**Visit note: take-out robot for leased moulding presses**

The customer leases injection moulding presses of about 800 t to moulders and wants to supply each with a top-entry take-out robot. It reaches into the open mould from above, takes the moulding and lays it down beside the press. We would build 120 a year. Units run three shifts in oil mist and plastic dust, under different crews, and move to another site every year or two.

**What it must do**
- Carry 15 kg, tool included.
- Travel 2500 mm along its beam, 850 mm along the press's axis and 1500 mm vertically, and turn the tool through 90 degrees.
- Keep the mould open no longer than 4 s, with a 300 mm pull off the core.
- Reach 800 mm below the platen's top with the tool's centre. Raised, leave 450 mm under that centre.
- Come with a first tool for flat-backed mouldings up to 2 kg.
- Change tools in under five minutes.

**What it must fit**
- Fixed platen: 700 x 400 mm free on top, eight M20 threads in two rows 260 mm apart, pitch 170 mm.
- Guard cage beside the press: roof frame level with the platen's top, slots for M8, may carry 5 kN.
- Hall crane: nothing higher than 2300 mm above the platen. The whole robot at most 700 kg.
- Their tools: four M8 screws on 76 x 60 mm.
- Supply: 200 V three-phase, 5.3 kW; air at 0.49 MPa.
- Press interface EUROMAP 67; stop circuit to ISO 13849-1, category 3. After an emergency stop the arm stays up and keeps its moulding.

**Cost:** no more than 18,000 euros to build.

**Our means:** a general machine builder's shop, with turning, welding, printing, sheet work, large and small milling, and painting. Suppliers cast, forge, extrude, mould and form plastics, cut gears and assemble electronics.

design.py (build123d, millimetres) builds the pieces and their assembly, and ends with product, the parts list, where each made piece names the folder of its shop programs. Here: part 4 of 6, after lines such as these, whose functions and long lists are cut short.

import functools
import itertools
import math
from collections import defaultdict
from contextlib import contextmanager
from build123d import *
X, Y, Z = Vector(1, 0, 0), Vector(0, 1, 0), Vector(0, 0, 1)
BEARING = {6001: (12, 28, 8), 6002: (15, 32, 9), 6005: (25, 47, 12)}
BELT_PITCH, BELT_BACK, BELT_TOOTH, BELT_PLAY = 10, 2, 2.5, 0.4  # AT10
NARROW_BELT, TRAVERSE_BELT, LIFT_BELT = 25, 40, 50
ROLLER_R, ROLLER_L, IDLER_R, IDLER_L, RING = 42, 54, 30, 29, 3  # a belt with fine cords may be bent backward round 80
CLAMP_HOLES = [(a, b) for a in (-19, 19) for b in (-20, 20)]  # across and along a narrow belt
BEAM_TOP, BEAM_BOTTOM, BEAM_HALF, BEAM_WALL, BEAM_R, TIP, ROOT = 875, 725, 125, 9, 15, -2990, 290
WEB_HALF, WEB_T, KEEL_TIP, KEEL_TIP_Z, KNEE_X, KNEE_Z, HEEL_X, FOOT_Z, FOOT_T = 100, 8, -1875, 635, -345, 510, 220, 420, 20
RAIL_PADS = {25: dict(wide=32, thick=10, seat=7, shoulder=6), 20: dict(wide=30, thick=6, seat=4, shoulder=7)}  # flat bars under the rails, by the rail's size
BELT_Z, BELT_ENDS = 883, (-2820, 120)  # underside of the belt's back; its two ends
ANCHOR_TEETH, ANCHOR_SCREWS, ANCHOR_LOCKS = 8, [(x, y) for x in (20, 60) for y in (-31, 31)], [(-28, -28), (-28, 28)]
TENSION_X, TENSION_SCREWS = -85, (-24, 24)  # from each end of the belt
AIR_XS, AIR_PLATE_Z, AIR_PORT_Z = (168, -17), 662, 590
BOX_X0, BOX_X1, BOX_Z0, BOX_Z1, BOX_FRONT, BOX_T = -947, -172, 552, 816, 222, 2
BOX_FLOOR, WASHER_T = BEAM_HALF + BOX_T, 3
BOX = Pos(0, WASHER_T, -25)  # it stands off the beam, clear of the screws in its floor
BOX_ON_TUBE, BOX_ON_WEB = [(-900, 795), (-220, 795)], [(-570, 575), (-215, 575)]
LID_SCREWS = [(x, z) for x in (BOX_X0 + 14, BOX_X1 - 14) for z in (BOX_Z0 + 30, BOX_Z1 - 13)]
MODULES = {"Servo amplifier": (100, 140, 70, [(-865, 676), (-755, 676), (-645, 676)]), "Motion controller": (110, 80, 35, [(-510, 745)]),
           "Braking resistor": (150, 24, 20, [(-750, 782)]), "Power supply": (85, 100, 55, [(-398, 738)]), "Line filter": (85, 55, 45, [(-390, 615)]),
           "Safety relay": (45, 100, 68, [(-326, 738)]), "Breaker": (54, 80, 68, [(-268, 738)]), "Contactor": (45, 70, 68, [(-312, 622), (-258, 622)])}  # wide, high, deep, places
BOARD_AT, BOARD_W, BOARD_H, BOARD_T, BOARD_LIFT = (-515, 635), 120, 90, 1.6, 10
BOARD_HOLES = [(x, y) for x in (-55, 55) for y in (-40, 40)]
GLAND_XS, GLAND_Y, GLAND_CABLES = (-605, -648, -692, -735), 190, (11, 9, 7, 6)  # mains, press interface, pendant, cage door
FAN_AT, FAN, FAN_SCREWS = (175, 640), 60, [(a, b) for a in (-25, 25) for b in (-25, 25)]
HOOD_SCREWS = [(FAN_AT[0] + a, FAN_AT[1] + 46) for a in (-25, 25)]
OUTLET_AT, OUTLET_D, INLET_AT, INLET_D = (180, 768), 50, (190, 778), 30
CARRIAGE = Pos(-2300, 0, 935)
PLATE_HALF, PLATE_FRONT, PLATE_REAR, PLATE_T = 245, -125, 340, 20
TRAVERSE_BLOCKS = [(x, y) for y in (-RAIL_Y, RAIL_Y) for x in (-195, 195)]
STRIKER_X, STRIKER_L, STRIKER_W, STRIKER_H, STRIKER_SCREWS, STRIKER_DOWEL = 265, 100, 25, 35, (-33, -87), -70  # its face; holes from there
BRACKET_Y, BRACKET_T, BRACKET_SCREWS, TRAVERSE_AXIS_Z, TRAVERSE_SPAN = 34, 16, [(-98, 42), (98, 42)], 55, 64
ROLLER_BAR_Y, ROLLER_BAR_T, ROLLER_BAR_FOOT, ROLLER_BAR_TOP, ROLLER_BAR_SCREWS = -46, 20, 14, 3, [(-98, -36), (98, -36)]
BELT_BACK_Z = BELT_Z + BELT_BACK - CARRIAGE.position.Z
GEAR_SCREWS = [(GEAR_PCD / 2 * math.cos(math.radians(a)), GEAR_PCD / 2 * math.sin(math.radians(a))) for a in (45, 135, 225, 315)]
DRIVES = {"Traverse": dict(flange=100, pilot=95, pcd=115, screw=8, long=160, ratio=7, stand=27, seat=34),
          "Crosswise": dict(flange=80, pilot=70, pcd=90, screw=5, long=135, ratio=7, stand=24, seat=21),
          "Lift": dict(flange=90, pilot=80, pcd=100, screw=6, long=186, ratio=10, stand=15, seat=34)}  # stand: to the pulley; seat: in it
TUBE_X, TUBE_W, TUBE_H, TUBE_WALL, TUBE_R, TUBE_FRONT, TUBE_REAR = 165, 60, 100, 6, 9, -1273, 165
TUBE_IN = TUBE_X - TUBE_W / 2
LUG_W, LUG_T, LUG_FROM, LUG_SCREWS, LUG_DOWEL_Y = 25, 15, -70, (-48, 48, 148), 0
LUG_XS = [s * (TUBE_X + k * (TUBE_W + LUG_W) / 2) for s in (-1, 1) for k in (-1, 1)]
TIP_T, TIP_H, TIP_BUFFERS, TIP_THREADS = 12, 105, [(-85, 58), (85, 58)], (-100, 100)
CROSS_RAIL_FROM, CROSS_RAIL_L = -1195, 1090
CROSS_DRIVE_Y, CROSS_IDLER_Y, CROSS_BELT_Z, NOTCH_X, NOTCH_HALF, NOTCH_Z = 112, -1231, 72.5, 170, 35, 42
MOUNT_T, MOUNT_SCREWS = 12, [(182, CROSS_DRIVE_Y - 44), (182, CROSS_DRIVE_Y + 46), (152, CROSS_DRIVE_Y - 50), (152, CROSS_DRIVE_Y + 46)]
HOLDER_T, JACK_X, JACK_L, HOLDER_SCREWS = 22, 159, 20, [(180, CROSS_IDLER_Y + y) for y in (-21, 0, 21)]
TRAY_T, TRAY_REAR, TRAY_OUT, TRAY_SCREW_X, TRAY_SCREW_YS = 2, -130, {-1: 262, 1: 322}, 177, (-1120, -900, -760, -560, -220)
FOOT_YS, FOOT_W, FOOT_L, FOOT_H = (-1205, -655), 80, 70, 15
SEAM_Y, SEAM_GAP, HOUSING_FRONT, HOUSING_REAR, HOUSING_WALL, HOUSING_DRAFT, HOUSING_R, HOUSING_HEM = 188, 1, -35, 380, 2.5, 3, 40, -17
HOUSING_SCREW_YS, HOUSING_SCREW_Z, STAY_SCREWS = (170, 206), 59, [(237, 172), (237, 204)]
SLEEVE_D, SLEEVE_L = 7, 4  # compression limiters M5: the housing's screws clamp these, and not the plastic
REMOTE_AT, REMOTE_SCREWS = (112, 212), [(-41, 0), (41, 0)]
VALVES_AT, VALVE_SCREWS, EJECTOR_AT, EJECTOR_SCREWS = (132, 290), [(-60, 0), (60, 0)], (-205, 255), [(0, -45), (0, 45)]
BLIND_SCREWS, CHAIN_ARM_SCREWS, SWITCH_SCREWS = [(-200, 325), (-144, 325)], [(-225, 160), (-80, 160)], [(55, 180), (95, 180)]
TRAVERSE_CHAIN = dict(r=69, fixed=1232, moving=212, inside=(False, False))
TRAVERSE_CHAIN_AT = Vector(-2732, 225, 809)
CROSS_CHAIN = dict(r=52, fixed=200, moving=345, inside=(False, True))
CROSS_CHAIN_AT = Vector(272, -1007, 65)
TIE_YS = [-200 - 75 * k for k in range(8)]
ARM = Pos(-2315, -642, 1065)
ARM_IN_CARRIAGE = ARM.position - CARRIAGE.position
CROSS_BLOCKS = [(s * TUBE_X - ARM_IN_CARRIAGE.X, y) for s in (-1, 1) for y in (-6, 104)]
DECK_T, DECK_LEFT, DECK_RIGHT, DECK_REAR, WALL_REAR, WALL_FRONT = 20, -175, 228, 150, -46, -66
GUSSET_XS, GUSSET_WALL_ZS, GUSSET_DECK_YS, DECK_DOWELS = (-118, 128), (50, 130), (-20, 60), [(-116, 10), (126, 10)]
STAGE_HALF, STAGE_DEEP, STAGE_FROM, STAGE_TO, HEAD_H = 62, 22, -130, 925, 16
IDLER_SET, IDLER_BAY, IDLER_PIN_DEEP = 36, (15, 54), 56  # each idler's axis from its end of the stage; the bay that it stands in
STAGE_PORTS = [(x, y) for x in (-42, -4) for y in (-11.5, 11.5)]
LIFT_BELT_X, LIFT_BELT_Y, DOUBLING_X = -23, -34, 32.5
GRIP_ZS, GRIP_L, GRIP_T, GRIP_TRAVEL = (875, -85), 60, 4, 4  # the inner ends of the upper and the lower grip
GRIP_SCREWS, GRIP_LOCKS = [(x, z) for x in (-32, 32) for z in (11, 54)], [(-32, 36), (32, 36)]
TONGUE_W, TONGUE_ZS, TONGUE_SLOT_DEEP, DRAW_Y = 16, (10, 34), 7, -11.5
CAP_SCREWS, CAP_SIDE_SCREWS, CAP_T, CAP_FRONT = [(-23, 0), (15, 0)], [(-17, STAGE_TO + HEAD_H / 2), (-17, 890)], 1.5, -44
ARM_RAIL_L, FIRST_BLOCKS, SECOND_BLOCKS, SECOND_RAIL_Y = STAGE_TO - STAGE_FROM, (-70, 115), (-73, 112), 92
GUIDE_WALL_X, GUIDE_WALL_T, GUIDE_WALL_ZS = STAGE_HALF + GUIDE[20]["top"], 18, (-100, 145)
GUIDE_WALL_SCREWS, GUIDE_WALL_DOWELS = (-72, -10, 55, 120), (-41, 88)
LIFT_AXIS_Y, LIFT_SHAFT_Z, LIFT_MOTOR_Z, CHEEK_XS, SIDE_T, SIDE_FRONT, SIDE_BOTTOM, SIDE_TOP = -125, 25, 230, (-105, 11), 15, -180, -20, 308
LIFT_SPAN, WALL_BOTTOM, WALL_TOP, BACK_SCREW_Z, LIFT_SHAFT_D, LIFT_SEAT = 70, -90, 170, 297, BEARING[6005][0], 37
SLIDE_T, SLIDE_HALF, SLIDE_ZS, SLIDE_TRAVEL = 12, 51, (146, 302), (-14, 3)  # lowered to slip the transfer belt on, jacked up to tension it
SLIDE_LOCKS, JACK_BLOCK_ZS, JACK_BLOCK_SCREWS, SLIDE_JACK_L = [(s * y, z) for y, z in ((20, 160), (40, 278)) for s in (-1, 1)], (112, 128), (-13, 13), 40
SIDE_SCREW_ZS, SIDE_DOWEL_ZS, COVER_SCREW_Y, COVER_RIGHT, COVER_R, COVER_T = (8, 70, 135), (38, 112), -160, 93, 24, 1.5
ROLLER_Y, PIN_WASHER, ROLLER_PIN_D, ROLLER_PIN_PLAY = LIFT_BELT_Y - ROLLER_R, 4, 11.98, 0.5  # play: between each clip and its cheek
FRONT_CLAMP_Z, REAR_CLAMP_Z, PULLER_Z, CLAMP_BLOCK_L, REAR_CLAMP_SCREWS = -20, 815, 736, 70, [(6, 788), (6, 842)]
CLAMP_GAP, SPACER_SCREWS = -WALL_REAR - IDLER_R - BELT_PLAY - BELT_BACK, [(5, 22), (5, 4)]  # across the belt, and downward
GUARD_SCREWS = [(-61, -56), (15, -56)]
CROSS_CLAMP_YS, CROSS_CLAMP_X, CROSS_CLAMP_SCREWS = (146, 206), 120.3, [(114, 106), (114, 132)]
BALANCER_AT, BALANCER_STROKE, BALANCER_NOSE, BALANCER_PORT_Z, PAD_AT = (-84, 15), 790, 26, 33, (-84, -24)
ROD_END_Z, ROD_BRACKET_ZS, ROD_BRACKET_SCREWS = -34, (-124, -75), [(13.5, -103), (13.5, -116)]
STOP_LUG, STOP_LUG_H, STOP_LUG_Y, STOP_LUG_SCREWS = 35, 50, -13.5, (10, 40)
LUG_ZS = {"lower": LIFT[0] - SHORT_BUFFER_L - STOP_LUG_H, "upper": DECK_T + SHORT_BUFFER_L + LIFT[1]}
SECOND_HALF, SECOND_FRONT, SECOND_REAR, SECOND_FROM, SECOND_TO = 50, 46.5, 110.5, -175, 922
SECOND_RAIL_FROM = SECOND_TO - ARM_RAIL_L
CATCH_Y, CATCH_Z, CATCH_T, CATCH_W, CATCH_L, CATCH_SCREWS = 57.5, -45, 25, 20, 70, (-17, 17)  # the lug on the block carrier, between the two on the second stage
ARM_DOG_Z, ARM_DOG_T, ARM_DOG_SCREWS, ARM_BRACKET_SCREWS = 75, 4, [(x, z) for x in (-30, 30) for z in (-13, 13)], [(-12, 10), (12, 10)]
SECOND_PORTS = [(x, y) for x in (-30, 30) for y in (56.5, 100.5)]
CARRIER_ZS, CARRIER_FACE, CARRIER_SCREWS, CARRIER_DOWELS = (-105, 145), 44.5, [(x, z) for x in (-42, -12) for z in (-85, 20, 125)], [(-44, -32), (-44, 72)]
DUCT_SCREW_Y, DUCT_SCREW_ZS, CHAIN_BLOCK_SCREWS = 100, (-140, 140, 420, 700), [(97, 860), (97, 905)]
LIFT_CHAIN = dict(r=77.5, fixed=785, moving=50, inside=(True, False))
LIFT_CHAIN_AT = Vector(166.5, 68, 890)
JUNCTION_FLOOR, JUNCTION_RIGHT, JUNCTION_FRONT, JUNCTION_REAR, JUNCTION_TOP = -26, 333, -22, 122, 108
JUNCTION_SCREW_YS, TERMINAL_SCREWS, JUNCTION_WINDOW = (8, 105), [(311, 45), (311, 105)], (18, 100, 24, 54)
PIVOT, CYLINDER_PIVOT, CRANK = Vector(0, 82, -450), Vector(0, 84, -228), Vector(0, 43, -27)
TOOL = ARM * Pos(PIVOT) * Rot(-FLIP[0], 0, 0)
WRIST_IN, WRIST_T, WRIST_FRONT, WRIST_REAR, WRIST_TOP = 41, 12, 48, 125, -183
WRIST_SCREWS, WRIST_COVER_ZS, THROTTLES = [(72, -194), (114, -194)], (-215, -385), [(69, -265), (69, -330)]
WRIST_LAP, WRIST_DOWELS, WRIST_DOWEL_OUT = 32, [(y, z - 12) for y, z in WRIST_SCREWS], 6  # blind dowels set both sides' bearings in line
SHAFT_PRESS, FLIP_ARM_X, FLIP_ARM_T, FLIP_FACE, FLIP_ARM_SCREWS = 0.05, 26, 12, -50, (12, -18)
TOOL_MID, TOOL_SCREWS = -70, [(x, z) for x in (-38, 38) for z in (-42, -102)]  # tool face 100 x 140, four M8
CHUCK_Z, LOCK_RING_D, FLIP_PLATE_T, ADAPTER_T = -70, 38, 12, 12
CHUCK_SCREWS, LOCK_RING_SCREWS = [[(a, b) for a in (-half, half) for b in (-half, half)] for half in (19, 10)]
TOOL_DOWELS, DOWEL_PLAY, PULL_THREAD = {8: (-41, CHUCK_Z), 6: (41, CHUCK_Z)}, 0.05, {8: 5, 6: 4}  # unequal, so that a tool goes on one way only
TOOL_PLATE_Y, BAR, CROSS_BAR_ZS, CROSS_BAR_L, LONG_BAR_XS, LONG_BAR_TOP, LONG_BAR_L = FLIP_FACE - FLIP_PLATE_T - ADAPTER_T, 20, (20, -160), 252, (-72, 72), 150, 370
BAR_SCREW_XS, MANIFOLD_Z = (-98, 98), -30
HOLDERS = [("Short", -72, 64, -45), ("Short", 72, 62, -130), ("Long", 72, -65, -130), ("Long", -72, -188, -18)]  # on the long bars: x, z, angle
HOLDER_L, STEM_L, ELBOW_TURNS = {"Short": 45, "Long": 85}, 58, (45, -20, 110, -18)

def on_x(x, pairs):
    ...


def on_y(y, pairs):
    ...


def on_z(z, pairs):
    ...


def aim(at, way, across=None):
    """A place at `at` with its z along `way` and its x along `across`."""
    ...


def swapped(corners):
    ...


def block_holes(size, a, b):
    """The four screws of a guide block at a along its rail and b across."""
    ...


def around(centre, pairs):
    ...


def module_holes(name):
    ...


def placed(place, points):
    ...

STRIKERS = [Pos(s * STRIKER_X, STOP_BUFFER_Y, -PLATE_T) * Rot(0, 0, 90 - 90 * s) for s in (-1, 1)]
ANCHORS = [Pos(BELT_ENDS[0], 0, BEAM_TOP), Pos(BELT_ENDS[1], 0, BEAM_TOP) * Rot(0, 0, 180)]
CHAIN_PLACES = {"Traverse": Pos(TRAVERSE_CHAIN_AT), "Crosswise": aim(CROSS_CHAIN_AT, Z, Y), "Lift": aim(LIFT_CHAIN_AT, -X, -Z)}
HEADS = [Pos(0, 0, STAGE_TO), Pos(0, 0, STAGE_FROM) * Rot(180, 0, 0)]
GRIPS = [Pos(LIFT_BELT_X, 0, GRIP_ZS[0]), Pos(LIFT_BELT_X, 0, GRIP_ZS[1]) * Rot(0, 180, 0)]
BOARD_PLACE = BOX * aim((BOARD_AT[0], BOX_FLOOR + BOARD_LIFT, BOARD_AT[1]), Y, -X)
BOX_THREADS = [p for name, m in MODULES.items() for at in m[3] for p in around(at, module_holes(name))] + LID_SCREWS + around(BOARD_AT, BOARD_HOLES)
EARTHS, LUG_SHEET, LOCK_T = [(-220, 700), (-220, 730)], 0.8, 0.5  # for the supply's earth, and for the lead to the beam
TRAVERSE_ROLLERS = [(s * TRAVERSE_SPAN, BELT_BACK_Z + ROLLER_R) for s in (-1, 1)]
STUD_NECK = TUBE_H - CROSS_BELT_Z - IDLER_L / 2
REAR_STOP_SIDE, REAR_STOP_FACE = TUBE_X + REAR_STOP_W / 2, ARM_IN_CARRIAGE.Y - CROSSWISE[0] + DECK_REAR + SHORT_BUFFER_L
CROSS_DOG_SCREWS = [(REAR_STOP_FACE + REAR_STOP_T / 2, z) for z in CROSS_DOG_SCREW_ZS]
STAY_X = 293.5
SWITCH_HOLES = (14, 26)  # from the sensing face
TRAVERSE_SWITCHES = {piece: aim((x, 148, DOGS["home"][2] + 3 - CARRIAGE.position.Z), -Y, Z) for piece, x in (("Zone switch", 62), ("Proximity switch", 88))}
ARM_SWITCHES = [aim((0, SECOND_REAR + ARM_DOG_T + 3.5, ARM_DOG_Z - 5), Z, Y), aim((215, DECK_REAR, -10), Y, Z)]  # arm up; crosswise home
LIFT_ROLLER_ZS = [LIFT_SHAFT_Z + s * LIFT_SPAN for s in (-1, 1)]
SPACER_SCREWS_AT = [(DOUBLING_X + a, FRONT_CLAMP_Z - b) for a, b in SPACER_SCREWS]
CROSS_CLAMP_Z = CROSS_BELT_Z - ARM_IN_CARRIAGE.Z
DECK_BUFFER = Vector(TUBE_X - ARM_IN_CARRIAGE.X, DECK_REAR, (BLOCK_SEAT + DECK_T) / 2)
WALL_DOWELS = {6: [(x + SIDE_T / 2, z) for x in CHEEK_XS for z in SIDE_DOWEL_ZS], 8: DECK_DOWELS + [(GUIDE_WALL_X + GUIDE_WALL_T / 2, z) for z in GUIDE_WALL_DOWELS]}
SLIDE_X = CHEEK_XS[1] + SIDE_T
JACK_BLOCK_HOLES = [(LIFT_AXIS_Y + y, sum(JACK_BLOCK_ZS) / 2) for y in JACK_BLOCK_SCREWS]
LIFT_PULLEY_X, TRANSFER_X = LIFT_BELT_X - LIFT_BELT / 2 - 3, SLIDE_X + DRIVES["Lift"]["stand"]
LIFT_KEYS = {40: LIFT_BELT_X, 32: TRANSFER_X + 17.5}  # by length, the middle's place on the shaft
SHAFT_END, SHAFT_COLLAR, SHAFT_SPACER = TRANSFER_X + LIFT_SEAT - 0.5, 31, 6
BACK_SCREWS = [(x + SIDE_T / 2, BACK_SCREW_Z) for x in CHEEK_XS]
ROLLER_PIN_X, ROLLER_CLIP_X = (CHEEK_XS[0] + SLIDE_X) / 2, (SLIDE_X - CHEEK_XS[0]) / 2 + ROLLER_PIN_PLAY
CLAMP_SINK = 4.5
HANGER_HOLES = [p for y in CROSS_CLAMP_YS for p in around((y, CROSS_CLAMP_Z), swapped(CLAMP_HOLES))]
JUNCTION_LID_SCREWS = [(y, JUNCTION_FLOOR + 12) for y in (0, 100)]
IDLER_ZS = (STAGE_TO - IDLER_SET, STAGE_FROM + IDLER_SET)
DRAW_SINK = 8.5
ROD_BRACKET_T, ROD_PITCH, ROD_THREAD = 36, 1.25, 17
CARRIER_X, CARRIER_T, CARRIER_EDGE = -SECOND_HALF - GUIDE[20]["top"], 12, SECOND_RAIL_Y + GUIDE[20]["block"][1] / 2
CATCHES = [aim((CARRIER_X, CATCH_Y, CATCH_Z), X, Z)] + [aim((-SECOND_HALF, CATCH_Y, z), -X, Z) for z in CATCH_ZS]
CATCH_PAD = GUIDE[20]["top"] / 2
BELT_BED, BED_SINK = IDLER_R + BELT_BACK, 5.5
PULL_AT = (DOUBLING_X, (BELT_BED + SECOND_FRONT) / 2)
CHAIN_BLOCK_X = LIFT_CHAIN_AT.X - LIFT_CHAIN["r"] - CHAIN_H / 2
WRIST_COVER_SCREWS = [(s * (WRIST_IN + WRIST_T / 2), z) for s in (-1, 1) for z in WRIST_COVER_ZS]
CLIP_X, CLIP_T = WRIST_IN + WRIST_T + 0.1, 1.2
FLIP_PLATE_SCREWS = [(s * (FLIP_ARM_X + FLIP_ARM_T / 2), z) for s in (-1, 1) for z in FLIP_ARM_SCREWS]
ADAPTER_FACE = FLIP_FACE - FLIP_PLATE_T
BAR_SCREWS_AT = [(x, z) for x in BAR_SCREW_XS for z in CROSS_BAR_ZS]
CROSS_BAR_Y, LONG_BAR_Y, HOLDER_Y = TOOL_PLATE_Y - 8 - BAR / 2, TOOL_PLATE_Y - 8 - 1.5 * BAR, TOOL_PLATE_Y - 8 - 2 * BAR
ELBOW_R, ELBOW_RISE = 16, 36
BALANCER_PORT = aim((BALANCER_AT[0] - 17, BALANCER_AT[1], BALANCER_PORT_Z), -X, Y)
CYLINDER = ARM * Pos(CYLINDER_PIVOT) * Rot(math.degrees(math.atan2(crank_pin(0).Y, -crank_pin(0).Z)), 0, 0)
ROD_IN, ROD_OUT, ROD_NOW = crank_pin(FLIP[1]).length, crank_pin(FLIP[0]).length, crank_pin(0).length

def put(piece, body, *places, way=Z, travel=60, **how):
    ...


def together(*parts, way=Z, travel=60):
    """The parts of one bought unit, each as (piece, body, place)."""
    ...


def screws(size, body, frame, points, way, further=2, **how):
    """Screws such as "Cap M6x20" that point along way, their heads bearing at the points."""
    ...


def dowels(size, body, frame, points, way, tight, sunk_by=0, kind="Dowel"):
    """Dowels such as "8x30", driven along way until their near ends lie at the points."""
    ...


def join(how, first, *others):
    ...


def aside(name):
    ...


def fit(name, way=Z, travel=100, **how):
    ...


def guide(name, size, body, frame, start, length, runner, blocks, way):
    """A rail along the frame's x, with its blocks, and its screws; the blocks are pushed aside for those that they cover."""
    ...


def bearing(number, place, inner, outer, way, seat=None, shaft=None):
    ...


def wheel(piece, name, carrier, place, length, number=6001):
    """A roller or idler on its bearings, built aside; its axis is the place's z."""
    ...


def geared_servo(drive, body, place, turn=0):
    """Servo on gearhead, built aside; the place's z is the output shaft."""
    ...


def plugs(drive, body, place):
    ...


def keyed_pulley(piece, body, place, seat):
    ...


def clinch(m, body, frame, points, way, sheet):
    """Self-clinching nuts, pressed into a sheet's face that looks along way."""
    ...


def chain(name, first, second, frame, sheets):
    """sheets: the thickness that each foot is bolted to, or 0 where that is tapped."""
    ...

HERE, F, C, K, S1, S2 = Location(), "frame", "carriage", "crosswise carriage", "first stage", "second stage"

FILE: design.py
with aside("box"):
    box = put("Box", F, BOX)
    clinch(4, F, BOX, on_y(BEAM_HALF, BOX_THREADS + EARTHS), -Y, box)
    clinch(4, F, BOX, on_x(BOX_X1, around(FAN_AT, FAN_SCREWS)), X, box)
    clinch(4, F, BOX, on_x(BOX_X1 - BOX_T, HOOD_SCREWS), -X, box)
fit("box", Y)
screws("Cap M6x40", F, BOX, on_y(BOX_FLOOR, BOX_ON_WEB), -Y)
put("Earth lug M6", F, BOX * aim(on_y(BOX_FLOOR, BOX_ON_TUBE)[1], Y, -Z), way=Y)
screws("Cap M6x12", F, BOX, on_y(BOX_FLOOR, BOX_ON_TUBE[:1]) + on_y(BOX_FLOOR + LUG_SHEET, BOX_ON_TUBE[1:]), -Y)
put("Fan", F, BOX * aim((BOX_X1 - BOX_T, *FAN_AT), -X, Y), way=-X)
screws("Cap M4x30", F, BOX, on_x(BOX_X1 - BOX_T - 25, around(FAN_AT, FAN_SCREWS)), X)
put("Fan hood", F, BOX, way=X)
screws("Button M4x6", F, BOX, on_x(BOX_X1 + 1.5, HOOD_SCREWS), -X)
put("Large grommet", F, BOX * aim((BOX_X0, *OUTLET_AT), X), way=-X, travel=10)
put("Small grommet", F, BOX * aim((BOX_X1, *INLET_AT), -X), way=X, travel=10)
for x, d in zip(GLAND_XS, GLAND_CABLES):
    put(f"Gland {d}", F, BOX * aim((x, GLAND_Y, BOX_Z0), -Z), way=-Z, travel=15)
put("Gland nut", F, *[BOX * Pos(x, GLAND_Y, BOX_Z0 + BOX_T) for x in GLAND_XS], travel=15)
for name, (*_, spots) in MODULES.items():
    put(name, F, *[BOX * aim(p, Y, -X) for p in on_y(BOX_FLOOR, spots)], way=Y, travel=110)
    screws("Button M4x8", F, BOX, on_y(BOX_FLOOR + 4, [p for at in spots for p in around(at, module_holes(name))]), -Y)
put("Lock washer", F, *[BOX * aim(p, Y) for p in on_y(BOX_FLOOR, EARTHS)], way=Y)  # on bare spots
put("Earth lug M4", F, *[BOX * aim(p, Y, lead) for p, lead in zip(on_y(BOX_FLOOR + LOCK_T, EARTHS), (-Z, Z))], way=Y)
screws("Button M4x6", F, BOX, on_y(BOX_FLOOR + LOCK_T + LUG_SHEET, EARTHS), -Y)
put("Board pillar", F, *[BOX * aim(p, Y) for p in on_y(BOX_FLOOR, around(BOARD_AT, BOARD_HOLES))], way=Y)
put("Interlock board", F, BOARD_PLACE, way=Y, travel=100)
screws("Button M4x8", F, BOARD_PLACE, on_z(BOARD_T, BOARD_HOLES), -Z)
put("Lid pillar", F, *[BOX * aim(p, Y) for p in on_y(BOX_FLOOR, LID_SCREWS)], way=Y, travel=100)

# Traverse carriage with its drive
TRAVERSE_DRIVE = CARRIAGE * aim((0, BRACKET_Y + BRACKET_T, TRAVERSE_AXIS_Z), -Y, -Z)
geared_servo("Traverse", C, TRAVERSE_DRIVE)
ROLLER_REAR = BRACKET_Y - RING
for k, (x, z) in enumerate(TRAVERSE_ROLLERS):
    wheel("Roller", f"traverse roller {k + 1}", C, CARRIAGE * aim((x, ROLLER_REAR, z), -Y), ROLLER_L)
with aside("traverse drive"):
    put("Drive bracket", C, CARRIAGE)
    fit("traverse motor", Y)
    screws("Cap M6x20", C, CARRIAGE, on_y(BRACKET_Y + 7, around((0, TRAVERSE_AXIS_Z), GEAR_SCREWS)), Y)
    keyed_pulley("Traverse pulley", "traverse output", TRAVERSE_DRIVE * Pos(0, 0, DRIVES["Traverse"]["stand"]), DRIVES["Traverse"]["seat"])
    for k, (x, z) in enumerate(TRAVERSE_ROLLERS):
        put("Spacer ring", C, CARRIAGE * aim((x, BRACKET_Y, z), -Y), way=-Y)
        fit(f"traverse roller {k + 1}", -Y)
        put("Spacer ring", C, CARRIAGE * aim((x, ROLLER_REAR - ROLLER_L, z), -Y), way=-Y)
    put("Roller bar", C, CARRIAGE, way=-Y)
    put("Shoulder screw 80", C, *[CARRIAGE * aim(p, -Y) for p in on_y(ROLLER_BAR_Y, TRAVERSE_ROLLERS)], way=-Y, travel=100)
with aside("switches"):
    put("Switch bracket", C, CARRIAGE)
    for piece, switch in TRAVERSE_SWITCHES.items():
        put(piece, C, CARRIAGE * switch, way=-Y)
        screws("Cap M3x16", C, CARRIAGE * switch, [(a, 0, 10) for a in SWITCH_HOLES], -Z)
with aside("carriage"):
    plate = put("Carriage plate", C, CARRIAGE)
    for striker in STRIKERS:
        dowels("10x30", C, CARRIAGE * striker, [(STRIKER_DOWEL, 0, -15)], Z, plate)
        put("Striker", C, CARRIAGE * striker, way=-Z)
        screws("Cap M8x40", C, CARRIAGE * striker, [(x, 0, 9 - STRIKER_H) for x in STRIKER_SCREWS], Z, further=12)
    fit("traverse drive")
    screws("Cap M8x35", C, CARRIAGE, on_z(-PLATE_T, BRACKET_SCREWS), Z)
    screws("Cap M8x30", C, CARRIAGE, on_z(ROLLER_BAR_FOOT, ROLLER_BAR_SCREWS), -Z)
    fit("switches", -Z)
    put("Chain arm", C, CARRIAGE, way=-Z)
    screws("Cap M5x12", C, CARRIAGE, on_z(-PLATE_T - 2.5, CHAIN_ARM_SCREWS) + on_z(-PLATE_T - 4, SWITCH_SCREWS), Z)
fit("carriage", Z, 150)
screws("Cap M6x20", C, CARRIAGE, on_z(-7, [p for x, y in TRAVERSE_BLOCKS for p in block_holes(25, x, y)]), -Z)
put("Belt anchor", F, *ANCHORS)
screws("Cap M6x30", F, HERE, [p for a in ANCHORS for p in placed(a, on_z(20, ANCHOR_LOCKS))], -Z)
put("Traverse belt", F, Pos(BELT_ENDS[0], 0, BELT_Z + BELT_BACK), in_place="threaded")
put("Traverse belt bight", C, CARRIAGE * Pos(0, 0, BELT_BACK_Z), in_place="threaded")
put("Anchor plate", F, *[a * Pos(0, 0, BELT_Z + BELT_BACK - BEAM_TOP) for a in ANCHORS])
screws("Cap M6x16", F, HERE, [p for a in ANCHORS for p in placed(a, on_z(BELT_Z + BELT_BACK + 8 - BEAM_TOP, ANCHOR_SCREWS))], -Z)
for anchor in ANCHORS:
    put("Tension block", F, anchor * Pos(TENSION_X, 0, 0))
    screws("Cap M6x30", F, anchor, [(TENSION_X, y, 20) for y in TENSION_SCREWS], -Z)
    screws("Cap M8x70", F, anchor, [(TENSION_X - 10, 0, 10)], X)

# Crosswise frame with its drive
with aside("crosswise frame"):
    tip = put("Tip plate", C, CARRIAGE)
    for s, piece, xs in ((-1, "Outer tube", LUG_XS[:2]), (1, "Belt tube", LUG_XS[2:])):
        tube = put(piece, C, CARRIAGE, way=Y)
        join("weld", tube, tip, put("Tube lug", C, *[CARRIAGE * Pos(x, 0, 0) for x in xs], way=-Z))
        join("weld", tube, put("Crosswise pad", C, CARRIAGE * aim((s * TUBE_X, CROSS_RAIL_FROM, TUBE_H), Z, Y)), put("Transport foot", C, *[CARRIAGE * Pos(s * TUBE_X, y, 0) for y in FOOT_YS], way=-Z))
    join("weld", tube, put("Rear stop", C, CARRIAGE))
fit("crosswise frame")
screws("Cap M8x30", C, CARRIAGE, on_z(LUG_T, [(x, y) for x in LUG_XS for y in LUG_SCREWS]), -Z)
dowels("8x30", C, CARRIAGE, [(x, LUG_DOWEL_Y, LUG_T) for x in LUG_XS], -Z, plate)  # reamed together once the frame is square to the beam
for s, piece in ((-1, "Narrow tray"), (1, "Wide tray")):
    guide("Crosswise", 20, C, CARRIAGE * aim((s * TUBE_X, 0, TUBE_H + RAIL_PADS[20]["seat"]), Z, Y), CROSS_RAIL_FROM, CROSS_RAIL_L, K, sorted({ARM_IN_CARRIAGE.Y + y for _, y in CROSS_BLOCKS}), Z)
    put(piece, C, CARRIAGE, way=-Z)
    screws("Button M5x8", C, CARRIAGE, [(s * TRAY_SCREW_X, y, -TRAY_T) for y in TRAY_SCREW_YS], Z)
put("Buffer", C, *[CARRIAGE * aim(p, Y) for p in on_y(TUBE_FRONT, TIP_BUFFERS)], way=Y, travel=15)
put("Crosswise dog", C, CARRIAGE, way=X)
screws("Button M4x8", C, CARRIAGE, on_x(REAR_STOP_SIDE + 2, CROSS_DOG_SCREWS), -X)
CROSS_DRIVE = CARRIAGE * aim((TUBE_IN, CROSS_DRIVE_Y, TUBE_H + MOUNT_T), -Z, Y)
CROSS_IDLER = CARRIAGE * aim((TUBE_IN, CROSS_IDLER_Y, CROSS_BELT_Z + IDLER_L / 2), -Z)
geared_servo("Crosswise", C, CROSS_DRIVE)
with aside("crosswise drive"):
    put("Motor mount", C, CARRIAGE)
    fit("crosswise motor")
    screws("Cap M6x16", C, CARRIAGE, on_z(TUBE_H + 6.5, around((TUBE_IN, CROSS_DRIVE_Y), GEAR_SCREWS)), Z)
    keyed_pulley("Crosswise pulley", "crosswise output", CROSS_DRIVE * Pos(0, 0, DRIVES["Crosswise"]["stand"]), DRIVES["Crosswise"]["seat"])
fit("crosswise drive")
screws("Cap M6x20", C, CARRIAGE, on_z(TUBE_H + MOUNT_T, MOUNT_SCREWS), -Z)
wheel("Crosswise idler", "crosswise idler", C, CROSS_IDLER, IDLER_L, 6002)
with aside("tensioner"):
    join("press", put("Idler holder", C, CARRIAGE), put("Idler stud", C, CROSS_IDLER * Pos(0, 0, -STUD_NECK), way=-Z))
    fit("crosswise idler", -Z)
    put("Flip spacer", C, CROSS_IDLER * Pos(0, 0, IDLER_L), way=-Z)
    put("End washer", C, CROSS_IDLER * Pos(0, 0, IDLER_L + RING), way=-Z)
    screws("Cap M6x16", C, CROSS_IDLER, [(0, 0, IDLER_L + RING + WASHER_T)], -Z)
    put("Jack screw", C, CARRIAGE * aim((JACK_X, CROSS_RAIL_FROM - JACK_L, TUBE_H + HOLDER_T / 2), -Y), way=Y, travel=25)
fit("tensioner")
screws("Cap M6x30", C, CARRIAGE, on_z(TUBE_H + HOLDER_T, HOLDER_SCREWS), -Z)
put("Crosswise belt", C, CARRIAGE * aim((TUBE_IN, CROSS_IDLER_Y, CROSS_BELT_Z), Z, Y), in_place="threaded")  # an open belt whose ends meet at the hanger; drawn closed

# Both stages, on the bench
DOUBLING_IDLERS = [ARM * aim((IDLER_BAY[0] + RING, 0, z), X) for z in IDLER_ZS]
FRONT_CLAMP = ARM * aim((DOUBLING_X, -IDLER_R - BELT_PLAY, FRONT_CLAMP_Z), Y, X)


def catch(body, place, seat):
    dowels("8x20", body, place, [(0, 0, 10)], -Z, seat)
    put("Catch lug", body, place, way=place.z_axis.direction, travel=12)
    screws("Button M6x35", body, place, [(x, 0, CATCH_T) for x in CATCH_SCREWS], -Z)


for name, place in zip(("upper idler", "lower idler"), DOUBLING_IDLERS):
    wheel("Idler", name, S1, place, IDLER_L)
with aside("second stage"):
    stage = put("Second stage", S2, ARM)
    guide("Arm", 20, S2, ARM * aim((-SECOND_HALF, SECOND_RAIL_Y, 0), -X, Z), SECOND_RAIL_FROM, ARM_RAIL_L, S1, SECOND_BLOCKS, -X)
    for place in CATCHES[1:]:
        catch(S2, ARM * place, stage)
    put("Arm dog", S2, ARM, way=Y)
    screws("Button M4x10", S2, ARM, on_y(SECOND_REAR + ARM_DOG_T, around((0, ARM_DOG_Z), ARM_DOG_SCREWS)), -Y)
    put("Stage lid", S2, ARM)
    screws("Button M6x12", S2, ARM, on_z(SECOND_TO + 3, SECOND_PORTS), -Z)
with aside("block carrier"):
    catch(S1, ARM * CATCHES[0], put("Block carrier", S1, ARM))
    for s in (-1, 1):
        put("Stop pad", S1, ARM * CATCHES[0] * aim((s * CATCH_L / 2, 0, CATCH_PAD), X * s), way=Z * s, travel=10)
with aside("stages"):
    stage = put("First stage", S1, ARM)
    for head, name, place in zip(HEADS, ("upper idler", "lower idler"), DOUBLING_IDLERS):
        out = head.z_axis.direction
        fit(name, out)
        put("Spacer ring", S1, place * Pos(0, 0, -RING), place * Pos(0, 0, IDLER_L), way=out)
        put("Pin washer", S1, place * Pos(0, 0, IDLER_L + RING), way=out)
        dowels("12x55", S1, place, [(0, 0, STAGE_HALF - IDLER_BAY[0] - RING - 0.5)], -Z, stage, 1)
    guide("Arm", 20, S1, ARM * aim((STAGE_HALF, 0, 0), X, Z), STAGE_FROM, ARM_RAIL_L, K, FIRST_BLOCKS, X)
    put("Doubling belt", S1, ARM * aim((DOUBLING_X, 0, IDLER_ZS[1]), X, Z), in_place="threaded")  # an open belt whose ends meet at the clamp block; drawn closed
    for grip in GRIPS:
        put("Belt grip", S1, ARM * grip, way=-Y)
    for head in HEADS:
        put("Stage head", S1, ARM * head, way=head.z_axis.direction)
        screws("Cap M6x25", S1, ARM * head, on_z(HEAD_H - 6.5, STAGE_PORTS), -Z)
    for piece, z in (("Clamp block", REAR_CLAMP_Z), ("Belt puller", PULLER_Z)):
        put("Clamp plate", S2, ARM * aim((DOUBLING_X, IDLER_R, z), -Y, X), way=X)
        put(piece, S2, ARM, way=Y)
        screws("Cap M4x16", S2, ARM, on_y(SECOND_FRONT - BED_SINK, around((DOUBLING_X, z), CLAMP_HOLES)), -Y)
    screws("Cap M6x100", S2, ARM, on_z(REAR_CLAMP_Z + CLAMP_BLOCK_L / 2, [PULL_AT]), -Z)  # tensions the belt to 600 N before the front clamp is closed
    put("Clamp plate", K, FRONT_CLAMP, way=X)
    put("Clamp spacer", K, FRONT_CLAMP * Pos(0, 0, -BELT_BACK - CLAMP_GAP), way=-Y)
    screws("Cap M4x16", K, ARM, on_y(WALL_REAR + CLAMP_SINK, around((DOUBLING_X, FRONT_CLAMP_Z), CLAMP_HOLES)), Y)
    fit("block carrier", Y)
    screws("Cap M6x25", S1, ARM, on_y(CARRIER_FACE - 7, CARRIER_SCREWS), -Y)
    dowels("8x30", S1, ARM, on_y(STAGE_DEEP + 20, CARRIER_DOWELS), -Y, stage, 3)
    fit("second stage", path=[[4, 0, 0], [0, 100, 0]])
    screws("Cap M5x12", S1, ARM, on_x(CARRIER_X - 6, [p for z in SECOND_BLOCKS for p in swapped(block_holes(20, z, SECOND_RAIL_Y))]), X)
    screws("Cap M6x16", S2, ARM, on_y(SECOND_FRONT + 3, REAR_CLAMP_SCREWS), -Y, further=70)
    put("Guide wall", K, ARM, way=X)
    screws("Cap M5x16", K, ARM, on_x(GUIDE_WALL_X + GUIDE_WALL_T - 8, [p for z in FIRST_BLOCKS for p in swapped(block_holes(20, z, 0))]), -X)

# Crosswise carriage with the lift drive, and the stages in it
LIFT_SHAFT = ARM * aim((0, LIFT_AXIS_Y, LIFT_SHAFT_Z), X, Y)
LIFT_DRIVE = ARM * aim((SLIDE_X, LIFT_AXIS_Y, LIFT_MOTOR_Z), X, Y)
geared_servo("Lift", K, LIFT_DRIVE)
ROLLERS = [ARM * aim((LIFT_BELT_X - ROLLER_L / 2, ROLLER_Y, z), X) for z in LIFT_ROLLER_ZS]
for k, roller in enumerate(ROLLERS):
    wheel("Roller", f"lift roller {k + 1}", K, roller, ROLLER_L)
with aside("gear cheek"):
    bearing(6005, LIFT_SHAFT * Pos(0, 0, CHEEK_XS[1]), "lift shaft", K, -X, put("Gear cheek", K, ARM))
    put("Gear slide", K, ARM, way=X)
    screws("Cap M6x25", K, ARM, on_x(SLIDE_X + SLIDE_T, around((LIFT_AXIS_Y, 0), SLIDE_LOCKS)), -X)
    put("Jack block", K, ARM, way=X)
    screws("Cap M6x25", K, ARM, on_x(SLIDE_X + SLIDE_T, JACK_BLOCK_HOLES), -X)
    put("Slide jack", K, ARM * aim((SLIDE_X + SLIDE_T / 2, LIFT_AXIS_Y, SLIDE_ZS[0] - SLIDE_JACK_L), -Z), way=-Z, travel=42)
    put("Nut M6", K, ARM * aim((SLIDE_X + SLIDE_T / 2, LIFT_AXIS_Y, JACK_BLOCK_ZS[0]), -Z, Y), way=-Z, travel=10)
with aside("lift drive"):
    bearing(6005, LIFT_SHAFT * Pos(0, 0, CHEEK_XS[0] + SIDE_T - BEARING[6005][2]), "lift shaft", K, X, put("Motor cheek", K, ARM))
    join("press", put("Pulley shaft", "lift shaft", LIFT_SHAFT, way=X), ["Bearing 6005 inner ring-2"])
    put("Key 40", "lift shaft", LIFT_SHAFT * Pos(0, 0, LIFT_KEYS[40]), travel=10)
    put("Lift pulley", "lift shaft", LIFT_SHAFT * Pos(0, 0, LIFT_PULLEY_X), way=X, travel=130)
    put("Shaft spacer", "lift shaft", LIFT_SHAFT * Pos(0, 0, CHEEK_XS[1] - SHAFT_SPACER), way=X, travel=70)
    fit("gear cheek", X)
    for k, (roller, z) in enumerate(zip(ROLLERS, LIFT_ROLLER_ZS)):
        pin = Vector(ROLLER_PIN_X, ROLLER_Y, z)
        put("Pin spacer", K, ARM * aim((CHEEK_XS[0] + SIDE_T + 0.2, ROLLER_Y, z), X), way=Y)
        fit(f"lift roller {k + 1}", Y)
        put("Spacer ring", K, roller * Pos(0, 0, ROLLER_L), way=Y)
        put("Pin washer", K, roller * Pos(0, 0, ROLLER_L + RING), way=Y)
        put("Roller pin", K, ARM * aim(pin, X), way=-X, travel=140)
        put("Clip", K, *[ARM * aim(pin + X * (s * ROLLER_CLIP_X), X * s, Y) for s in (-1, 1)], way=-Y, travel=20)
    for k in (3, 2, 1):
        put("Shaft spacer", "lift shaft", LIFT_SHAFT * Pos(0, 0, TRANSFER_X - k * SHAFT_SPACER), way=X)
    put("Key 32", "lift shaft", LIFT_SHAFT * Pos(0, 0, LIFT_KEYS[32]), travel=10)
    keyed_pulley("Shaft pulley", "lift shaft", LIFT_SHAFT * Pos(0, 0, TRANSFER_X), LIFT_SEAT)
for which, z in LUG_ZS.items():
    with aside(f"{which} stop lug"):
        lug = put("Stop lug", S1, ARM * Pos(0, 0, z))
        dowels("10x30", S1, ARM, [(15 - STAGE_HALF, STOP_LUG_Y, z + STOP_LUG_H / 2)], -X, lug)

with aside("arm"):
    wall = put("Front wall", K, ARM)
    fit("lift drive", -Y)
    screws("Cap M6x25", K, ARM, on_y(WALL_REAR - 7, [(x + SIDE_T / 2, z) for x in CHEEK_XS for z in SIDE_SCREW_ZS]), -Y)
    dowels("6x30", K, ARM, on_y(WALL_REAR - 3, WALL_DOWELS[6]), -Y, wall, 3)
    fit("lift motor", -X, 280)
    screws("Cap M6x16", K, ARM, on_x(SLIDE_X + SLIDE_T - 6.5, around((LIFT_AXIS_Y, LIFT_MOTOR_Z), GEAR_SCREWS)), -X)
    keyed_pulley("Transfer pulley", "lift output", LIFT_DRIVE * Pos(0, 0, DRIVES["Lift"]["stand"]), DRIVES["Lift"]["seat"])
    put("Transfer belt", K, ARM * aim((TRANSFER_X + TRAVERSE_BELT / 2 + 3, LIFT_AXIS_Y, LIFT_SHAFT_Z), X, Z), in_place="wound")  # slipped over the flanges with the slide lowered
    put("Cover back", K, ARM, way=Y)
    screws("Button M4x8", K, ARM, on_y(WALL_FRONT + COVER_T, BACK_SCREWS), -Y)
    put("Gusset", K, *[ARM * Pos(x, 0, 0) for x in GUSSET_XS], way=Y)
    screws("Cap M6x35", K, ARM, on_y(WALL_FRONT, [(x, z) for x in GUSSET_XS for z in GUSSET_WALL_ZS]), Y)
    put("Deck", K, ARM, way=Y)
    screws("Cap M6x35", K, ARM, on_z(0, [(x, y) for x in GUSSET_XS for y in GUSSET_DECK_YS]), Z)
    fit("stages", Z, 350)
    screws("Cap M8x25", K, ARM, on_y(WALL_FRONT + 9, [(GUIDE_WALL_X + GUIDE_WALL_T / 2, z) for z in GUIDE_WALL_SCREWS]), Y)
    screws("Cap M6x25", K, ARM, on_y(WALL_FRONT + 7, SPACER_SCREWS_AT), Y)
    dowels("8x30", K, ARM, on_y(WALL_FRONT + 3, WALL_DOWELS[8]), Y, wall, 3)
    put("Lift belt", S1, ARM * aim((LIFT_BELT_X, LIFT_BELT_Y, GRIP_ZS[1] - GRIP_L), -Y, Z), in_place="threaded")
    put("Lift belt bight", K, ARM * aim((LIFT_BELT_X, LIFT_BELT_Y, LIFT_SHAFT_Z), -Y, Z), in_place="threaded")
    for z, way in ((DECK_T, Z), (0, -Z)):
        put("Short buffer", K, ARM * aim((*PAD_AT, z), way), way=way, travel=10)
    put("Short buffer", K, ARM * aim(DECK_BUFFER, Y), way=Y, travel=10)
    together(("Balancer", K, ARM * Pos(*BALANCER_AT, 0)), ("Balancer rod", S1, ARM * Pos(*BALANCER_AT, 0)), travel=120)
    put("Balancer nut", K, ARM * aim((*BALANCER_AT, 0), -Z, X), way=-Z, travel=60)
    put("Port fitting", K, ARM * BALANCER_PORT, way=-X, travel=40)
    put("Floating joint", S1, ARM * Pos(*BALANCER_AT, 0), way=-Z, travel=20)
    put("Rod bracket", S1, ARM, way=-Z)
    screws("Cap M6x45", S1, ARM, on_x(-STAGE_HALF - ROD_BRACKET_T, ROD_BRACKET_SCREWS), X)
    for grip in GRIPS:
        put("Grip plate", S1, ARM * grip, way=grip.z_axis.direction)
        screws("Button M5x12", S1, ARM * grip, on_y(LIFT_BELT_Y - GRIP_T, GRIP_SCREWS), Y)
    screws("Cap M8x40", S1, ARM * HEADS[0], [(LIFT_BELT_X, DRAW_Y, HEAD_H - DRAW_SINK)], -Z, further=10)  # tensions the lift belt to 1100 N
    for grip, cap, head in zip(GRIPS, ("Top cap", "Bottom cap"), HEADS):
        screws("Button M5x25", S1, ARM * grip, on_y(LIFT_BELT_Y - GRIP_T, GRIP_LOCKS), Y)
        put(cap, S1, ARM, way=grip.z_axis.direction, travel=80)
        screws("Button M4x8", S1, ARM * head, on_z(HEAD_H + CAP_T, CAP_SCREWS), -Z)
    screws("Button M4x8", S1, ARM, on_x(-STAGE_HALF - CAP_T, CAP_SIDE_SCREWS), X)
    for which in LUG_ZS:
        fit(f"{which} stop lug", -X, 60)
    screws("Cap M8x50", S1, ARM, [(-STAGE_HALF - STOP_LUG, STOP_LUG_Y, z + up) for z in LUG_ZS.values() for up in STOP_LUG_SCREWS], X)
    put("Roller guard", K, ARM, way=-Y)
    screws("Button M5x10", K, ARM, on_z(WALL_BOTTOM - 2, GUARD_SCREWS), Z)
    put("Belt hanger", K, ARM, way=-Z)
    screws("Cap M6x35", K, ARM, on_z(DECK_T, CROSS_CLAMP_SCREWS), -Z)
    put("Arm switch bracket", K, ARM, way=Y)
    screws("Button M5x12", K, ARM, on_y(DECK_REAR + 4, ARM_BRACKET_SCREWS), -Y)
    for switch in ARM_SWITCHES:
        put("Proximity switch", K, ARM * switch, way=switch.z_axis.direction, travel=20)
        screws("Cap M3x16", K, ARM * switch, [(a, 0, 10) for a in SWITCH_HOLES], -Z)
fit("arm", Z, 260)
screws("Cap M5x16", K, ARM, on_z(DECK_T - 6, [p for x, y in CROSS_BLOCKS for p in swapped(block_holes(20, y, x))]), -Z)
for y in CROSS_CLAMP_YS:
    put("Clamp plate", K, ARM * aim((CROSS_CLAMP_X + BELT_BACK, y, CROSS_CLAMP_Z), X, Z), way=-Z, travel=100)
screws("Cap M4x20", K, ARM, on_x(CROSS_CLAMP_X - 12, HANGER_HOLES), X)

# Wrist
FLIP_AXIS = TOOL * aim((0, 0, 0), X)
with aside("wrist head"):
    head = put("Wrist head", S2, ARM)
    for s in (-1, 1):
        dowels("6x20", S2, ARM, on_x(s * (WRIST_IN + WRIST_DOWEL_OUT), WRIST_DOWELS), X * -s, head)
fit("wrist head", -Z, 60)
screws("Cap M6x35", S2, ARM, on_z(WRIST_TOP - 10, SECOND_PORTS), Z)
forward = TOOL.y_axis.direction * -1
with aside("flip plate"):
    face = put("Flip plate", "tool", TOOL)
    together(*[(piece, "tool", TOOL * aim((0, FLIP_FACE, CHUCK_Z), Y, X)) for piece in ("Chuck lock", "Lock ring")], way=-forward)
    screws("Cap M5x16", "tool", TOOL, on_y(ADAPTER_FACE + 6, around((0, CHUCK_Z), CHUCK_SCREWS)), Y)
    for d, at in TOOL_DOWELS.items():
        dowels(f"{d}x20", "tool", TOOL, on_y(ADAPTER_FACE - 10, [at]), Y, face, kind="Pull dowel")
with aside("flip"):
    arms = put("Flip arm", "tool", TOOL * Pos(-FLIP_ARM_X - FLIP_ARM_T, 0, 0))
    shaft = put("Flip shaft", "tool", FLIP_AXIS, way=X)
    pin = put("Crank pin", "tool", TOOL * aim(CRANK - X * 35, X), way=X)
    put("Crank spacer", "tool", TOOL * aim(CRANK - X * FLIP_ARM_X, X), way=X, travel=70)
    together(("Flip cylinder", "flip cylinder", CYLINDER), ("Flip rod", "flip rod", CYLINDER * Pos(0, 0, -ROD_NOW)), way=X, travel=100)
    put("Crank spacer", "tool", TOOL * aim(CRANK + X * FLIP_ARM_X, -X), way=X)
    join("press", arms + put("Flip arm", "tool", TOOL * Pos(FLIP_ARM_X, 0, 0), way=X), shaft, pin)
    fit("flip plate", forward)
    screws("Cap M6x20", "tool", TOOL, on_y(FLIP_FACE - 5, FLIP_PLATE_SCREWS), Y)
    for s in (-1, 1):
        put("Flip spacer", "tool", TOOL * aim((s * (WRIST_IN - RING), 0, 0), X * s), way=X * s)
for s, piece in ((-1, "Valve side"), (1, "Duct side")):
    with aside(piece.lower()):
        rings = bearing(6002, TOOL * aim((s * WRIST_IN, 0, 0), X * s), "tool", S2, X * -s, put(piece, S2, ARM))
        if s < 0:
            put("Inner elbow", S2, *[ARM * aim(p, X, -Y) for p in on_x(-WRIST_IN, THROTTLES)], way=X, travel=10)
    join("press", rings[:1], shaft)
    fit(piece.lower(), X * s, 20)
    screws("Cap M6x20", S2, ARM, on_x(s * (WRIST_IN + WRIST_T - 5), WRIST_SCREWS), X * -s)
    if s < 0:
        fit("flip", X, 30)
for s in (-1, 1):
    put("Spacer ring", S2, ARM * aim(CYLINDER_PIVOT + X * (s * WRIST_IN), X * -s), way=-Y)
put("Cylinder pin", S2, ARM * aim(CYLINDER_PIVOT, X), way=-X, travel=120)
put("Clip", S2, *[ARM * aim(CYLINDER_PIVOT + X * (s * CLIP_X), X * s, Y) for s in (-1, 1)], way=-Y, travel=20)
put("Wrist cover", S2, ARM, way=-Y, travel=15)
screws("Button M4x8", S2, ARM, on_y(WRIST_FRONT - COVER_T, WRIST_COVER_SCREWS), Y)
put("Throttle", S2, *[ARM * aim(p, -X, Z) for p in on_x(-WRIST_IN - WRIST_T, THROTTLES)], way=-X, travel=10)

# Tool
upward, CUPS = TOOL.z_axis.direction, []
with aside("tool"):
    put("Tool plate", "tool", TOOL)
    for z in CROSS_BAR_ZS:
        bar = put("Cross bar", "tool", TOOL * aim((0, CROSS_BAR_Y, z), X, Y), way=forward)
        put("Slot nut", "tool", *[TOOL * aim((x, CROSS_BAR_Y + BAR / 2, z), Y, X) for x in BAR_SCREW_XS], *[TOOL * aim((x, CROSS_BAR_Y - BAR / 2, z), -Y, X) for x in LONG_BAR_XS], way=X, travel=240)
        for s in (-1, 1):
            join("press", put("Bar cap", "tool", TOOL * aim((s * CROSS_BAR_L / 2, CROSS_BAR_Y, z), X * s, Y), way=X * s, travel=12), bar)
    screws("Cap M5x12", "tool", TOOL, on_y(TOOL_PLATE_Y, BAR_SCREWS_AT), -Y)
    put("Long bar", "tool", *[TOOL * Pos(x, LONG_BAR_Y, 0) for x in LONG_BAR_XS], way=forward)
    MANIFOLD = TOOL * aim((LONG_BAR_XS[1] + BAR / 2, LONG_BAR_Y, MANIFOLD_Z), X, Y)
    put("Slot nut", "tool", *[TOOL * aim((x, HOLDER_Y, z), -Y, Z) for _, x, z, _ in HOLDERS], MANIFOLD * Rot(0, 0, 90), way=upward, travel=360)
    screws("Cap M5x25", "tool", TOOL, on_y(HOLDER_Y, [(x, z) for x in LONG_BAR_XS for z in CROSS_BAR_ZS]), Y)
    put("Vacuum manifold", "tool", MANIFOLD, way=X)
    screws("Cap M5x20", "tool", MANIFOLD, [(0, 0, 16)], -Z)
put("Adapter plate", "tool", TOOL, way=forward)
fit("tool", forward)
screws("Button M8x20", "tool", TOOL, on_y(TOOL_PLATE_Y - 8, TOOL_SCREWS), Y)  # into the adapter only
screws("Cap M4x30", "tool", TOOL, on_y(TOOL_PLATE_Y - 8, around((0, CHUCK_Z), LOCK_RING_SCREWS)), Y)
for k, (which, x, z, angle) in enumerate(HOLDERS):
    holder = TOOL * aim((x, HOLDER_Y, z), -Y, X) * Rot(0, 0, angle)
    tip = holder * Pos(HOLDER_L[which], 0, 0)
    CUPS.append(tip * Rot(180, 0, ELBOW_TURNS[k]))
    with aside(f"cup {k + 1}"):
        put(f"{which} holder", "tool", holder)
        put("Cup elbow", "tool", CUPS[-1], way=-forward, travel=16)
        put("Cup stem", "tool", tip * Pos(0, 0, 8), way=forward, travel=12)
        put("Suction cup", "tool", tip * Pos(0, 0, 8 + STEM_L), way=forward, travel=12)
    fit(f"cup {k + 1}", forward)
    screws("Cap M5x12", "tool", holder, [(0, 0, 8)], -Z)

# Chains, valves and covers
put("Duct", S2, ARM, travel=1120)
put("Chain block", S2, ARM, way=X)
screws("Cap M6x25", S2, ARM, on_x(CHAIN_BLOCK_X - 7, CHAIN_BLOCK_SCREWS), -X)
screws("Button M4x6", S2, ARM, [(SECOND_HALF + 1.2, DUCT_SCREW_Y, z) for z in DUCT_SCREW_ZS], -X)
with aside("junction base"):
    sheet = put("Junction base", K, ARM)
    clinch(4, K, ARM, on_z(JUNCTION_FLOOR - 3, TERMINAL_SCREWS), -Z, sheet)
    clinch(4, K, ARM, on_x(JUNCTION_RIGHT - COVER_T - 3, JUNCTION_LID_SCREWS), -X, sheet)
fit("junction base", X)
screws("Cap M6x12", K, ARM, [(DECK_RIGHT + 3, y, DECK_T / 2) for y in JUNCTION_SCREW_YS], -X)
put("Terminal block", K, ARM * Pos(TERMINAL_SCREWS[0][0], (TERMINAL_SCREWS[0][1] + TERMINAL_SCREWS[1][1]) / 2, JUNCTION_FLOOR))
screws("Button M4x10", K, ARM, on_z(JUNCTION_FLOOR + 4, TERMINAL_SCREWS), -Z)
chain("Traverse", F, C, HERE, (2.5, 2.5))
chain("Crosswise", C, K, CARRIAGE, (TRAY_T, 3))
chain("Lift", K, S2, ARM, (3, 0))
join("glue", put("Cable tie", C, *[CARRIAGE * Pos(CROSS_CHAIN_AT.X, y, 0) for y in TIE_YS], travel=20), ["Wide tray-1"])
for piece, at, pattern in (("Valve manifold", VALVES_AT, VALVE_SCREWS), ("Vacuum ejector", EJECTOR_AT, EJECTOR_SCREWS)):
    put(piece, C, CARRIAGE * Pos(*at, 0))
    screws("Cap M5x16", C, CARRIAGE, on_z(6, around(at, pattern)), -Z)
put("Remote terminal", C, CARRIAGE * Pos(*REMOTE_AT, 0))
screws("Button M4x12", C, CARRIAGE, on_z(4, around(REMOTE_AT, REMOTE_SCREWS)), -Z)
PLUGS = {drive: plugs(drive, body, place) for drive, body, place in (("Traverse", C, TRAVERSE_DRIVE), ("Crosswise", C, CROSS_DRIVE), ("Lift", K, LIFT_DRIVE))}
put("Window blind", C, CARRIAGE)
screws("Cap M5x12", C, CARRIAGE, on_z(2, BLIND_SCREWS), -Z)
for name, place in (("right stay", CARRIAGE), ("left stay", CARRIAGE * Pos(0, 2 * SEAM_Y, 0) * Rot(0, 0, 180))):
    with aside(name):
        clinch(5, C, place, on_x(STAY_X - 3, [(y, HOUSING_SCREW_Z) for y in HOUSING_SCREW_YS]), -X, put("Housing stay", C, place))
    fit(name)
screws("Cap M5x12", C, CARRIAGE, on_z(3, [(s * x, y) for s in (-1, 1) for x, y in STAY_SCREWS]), -Z)
for piece, y in zip(("Front housing", "Rear housing"), HOUSING_SCREW_YS):
    sleeves = [CARRIAGE * aim((s * STAY_X, y, HOUSING_SCREW_Z), X * s) for s in (-1, 1)]
    with aside(piece.lower()):
        shell = put(piece, C, CARRIAGE)
        for place in sleeves:
            join("press", put("Housing sleeve", C, place, way=place.z_axis.direction, travel=6), shell)
    fit(piece.lower(), path=[[0, math.copysign(30, y - SEAM_Y), 0], [0, 0, 420]])
    for place in sleeves:
        screws("Button M5x10", C, place, [(0, 0, SLEEVE_L)], -Z)
with aside("drive cover"):
    wrap = put("Drive cover", K, ARM)
    for piece, z, way in (("Cover end", SIDE_TOP, Z), ("Cover floor", SIDE_BOTTOM - COVER_T, -Z)):
        join("weld", put(piece, K, ARM * Pos(0, 0, z), way=way), wrap)  # TIG corner seams
fit("drive cover", -Y, 130)
screws("Button M4x8", K, ARM, on_z(SIDE_TOP + COVER_T, [(x + SIDE_T / 2, COVER_SCREW_Y) for x in CHEEK_XS]), -Z)
put("Junction cover", K, ARM, way=X, travel=160)
screws("Button M4x8", K, ARM, on_x(JUNCTION_RIGHT, JUNCTION_LID_SCREWS), -X)
put("Box lid", F, BOX, way=Y)
screws("Button M4x8", F, BOX, on_y(BOX_FRONT + 4, LID_SCREWS), -Y)


# ---- Cables and air lines; a station is (body, point, heading)
CABLES = []
POWER, SIGNAL, MAINS, AIR, VACUUM, PILOT, EARTH = "black rubber", "#2e2e30 rubber", "#8a8c88 plastic", "#1c1c1e plastic", "#3f86cf plastic", "#c9b440 plastic", "#7fae2e plastic"


def via(body, frame, *stations):
    """Stations in a frame: a point, or a point and its heading."""
    turn = Location((0, 0, 0), tuple(frame.orientation))
    return [(body, (frame * Pos(s[0])).position, placed(turn, [s[1]])[0]) if len(s) == 2 else (body, (frame * Pos(s)).position, None) for s in stations]


def cable(d, finish, *legs):
    stations, through = [s for leg in legs for s in leg], []
    for k, (body, at, way) in enumerate(stations):
        if way is None:
            way = sum(((stations[j][1] - stations[j - 1][1]).normalized() for j in (k, k + 1) if 0 < j < len(stations)), Vector())
        through.append([body, list(at), list(way.normalized())])
    CABLES.append({"d": d, "finish": finish, "through": through})


def in_chain(name, across, out):
    """Through a cable chain, so far from its middle across and outward."""
    sizes, frame, (first, bend, last) = {"Traverse": (TRAVERSE_CHAIN, HERE, (F, F, C)), "Crosswise": (CROSS_CHAIN, CARRIAGE, (C, C, K)), "Lift": (LIFT_CHAIN, ARM, (K, S1, S2))}[name]
    place, r = frame * CHAIN_PLACES[name], sizes["r"] + out
    arc = [((-r * math.sin(a), across, -r * math.cos(a)), Vector(-math.cos(a), 0, math.sin(a))) for a in (k * math.pi / 4 for k in range(5))]
    return via(first, place, ((sizes["fixed"], across, -r), -X)) + via(bend, place, *arc) + via(last, place, ((sizes["moving"], across, r), X))


def terminal(name, end, k=0, across=0.0):
    """The upper (1) or lower (-1) end of a unit's terminal strip in the box."""
    wide, high, deep, spots = MODULES[name]
    return Vector(spots[k][0] - wide / 2 + 15 + across, BOX_FLOOR + deep + 5, spots[k][1] + end * 0.35 * high)


def plugged(body, place):
    return via(body, place, ((0, 0, 46), -Z), ((0, 0, 30), -Z))


def to_carriage(across, out):
    """From the box's outlet through the traverse chain, and up through the carriage plate."""
    y, z = OUTLET_AT[0] + 0.8 * across, OUTLET_AT[1] - 1.2 * out
    return (via(F, BOX, ((BOX_X0 + 6, y, z), -X), ((BOX_X0 - 20, y, z), -X)) + via(F, HERE, ((-1330, TRAVERSE_CHAIN_AT.Y + across, 740 - out), -X)) + in_chain("Traverse", across, out)
            + via(C, CARRIAGE, ((-174, TRAVERSE_CHAIN_AT.Y + across, out - 57), X), ((-131 - out, TRAVERSE_CHAIN_AT.Y + across, -14), Z)))


def to_arm(x, z, across, out):
    """Out of the housing beside the belt tube, along the wide tray and through the crosswise chain."""
    return via(C, CARRIAGE, ((x, 110, z), -Y), ((x, -45, z), -Y), ((CROSS_CHAIN_AT.X - across, TIE_YS[0] + 10, 13 - out), -Y)) + in_chain("Crosswise", across, out)


def over_motor(y, z):
    return via(C, CARRIAGE, ((-60, y, z), X), ((150, y, z), X), (222, y - 25, z - 55))


def round_deck(y, z, x):
    """From the junction box behind the arm to its motor side."""
    return via(K, ARM, ((DECK_RIGHT, y - 55, z), Vector(-1, 0.35, 0)), ((110, y, z + 4), -X), ((-95, y, z + 8), -X), ((x, 75, z + 8), -Y))


def to_wrist(across, out, x, y):
    """Through the lift chain and down the duct."""
    return in_chain("Lift", across, out) + via(S2, ARM, ((LIFT_CHAIN_AT.X - LIFT_CHAIN["r"] - out, LIFT_CHAIN_AT.Y + across, 795), -Z), ((x, y, 730), -Z), ((x, y, SECOND_FROM - 5), -Z))


def under_chain(across, out):
    """The way up into the lift chain, from the junction box's floor."""
    return via(K, ARM, ((LIFT_CHAIN_AT.X + LIFT_CHAIN["r"] + out + 2, LIFT_CHAIN_AT.Y + across, 62), Z))


def from_amplifier(k, across):
    at = terminal("Servo amplifier", 0.85, k, across) + Y * 2
    return via(F, BOX, (at, Z), (at + Vector(-13, -1, 32), Vector(-1, -0.25, 1)), *[((at.X - 54, 200 - 8 * k, 770 + 2 * across), -X)] * (k > 0))


# Servo power and encoder cables
cable(9, POWER, from_amplifier(0, 4.5), to_carriage(10, 5), plugged(C, PLUGS["Traverse"][1]))
cable(7, SIGNAL, from_amplifier(0, -4.5), to_carriage(20, 5), via(C, CARRIAGE, (-146, 268, 32)), plugged(C, PLUGS["Traverse"][0]))
cable(9, POWER, from_amplifier(1, 4.5), to_carriage(-20, 5), via(C, CARRIAGE, (-115, 175, 175)), plugged(C, PLUGS["Crosswise"][1]))
cable(7, SIGNAL, from_amplifier(1, -4.5), to_carriage(-10, 5), via(C, CARRIAGE, (-122, 185, 210)), plugged(C, PLUGS["Crosswise"][0]))
LIFT_LEADS = (via(K, ARM, (-162, -45, 62), (-210, -105, 88)) + plugged(K, PLUGS["Lift"][0]),
              via(K, ARM, (-150, -40, 54), (-156, -92, 72), (-136, -120, 96)) + via(K, PLUGS["Lift"][1], ((ELBOW_R + 22, 0, ELBOW_RISE), -X), ((ELBOW_R + 8, 0, ELBOW_RISE), -X)))
for d, finish, k, across, row, deck_y in ((10, POWER, 1, -21, 18, 131), (7, SIGNAL, 0, -12, 35, 141)):
    cable(d, finish, from_amplifier(2, 9 * k - 4.5), to_carriage(across, -5), over_motor(225 + across, 130), to_arm(240, row, across + 32, 3.5),
          via(K, ARM, (262 + 10 * k, 35, 8)), round_deck(deck_y, 31, -150 - 12 * (1 - k)), LIFT_LEADS[k])

# Air: the press's supply, the loop to the precision regulator, and both lines through the box
PORT_Y, REACH = WEB_HALF + 6 + 34, 16
FILTER_IN, FILTER_OUT, PRECISION_OUT, PRECISION_IN = AIR_XS[0] + 44, AIR_XS[0] - 44, AIR_XS[1] + 52, AIR_XS[1] - 52


def through_box(y, z):
    return via(F, BOX, ((BOX_X1 + 20, y, INLET_AT[1]), -X), ((BOX_X1 - 10, y, INLET_AT[1]), -X), ((-270, y, z), -X), ((-840, y, z), -X))
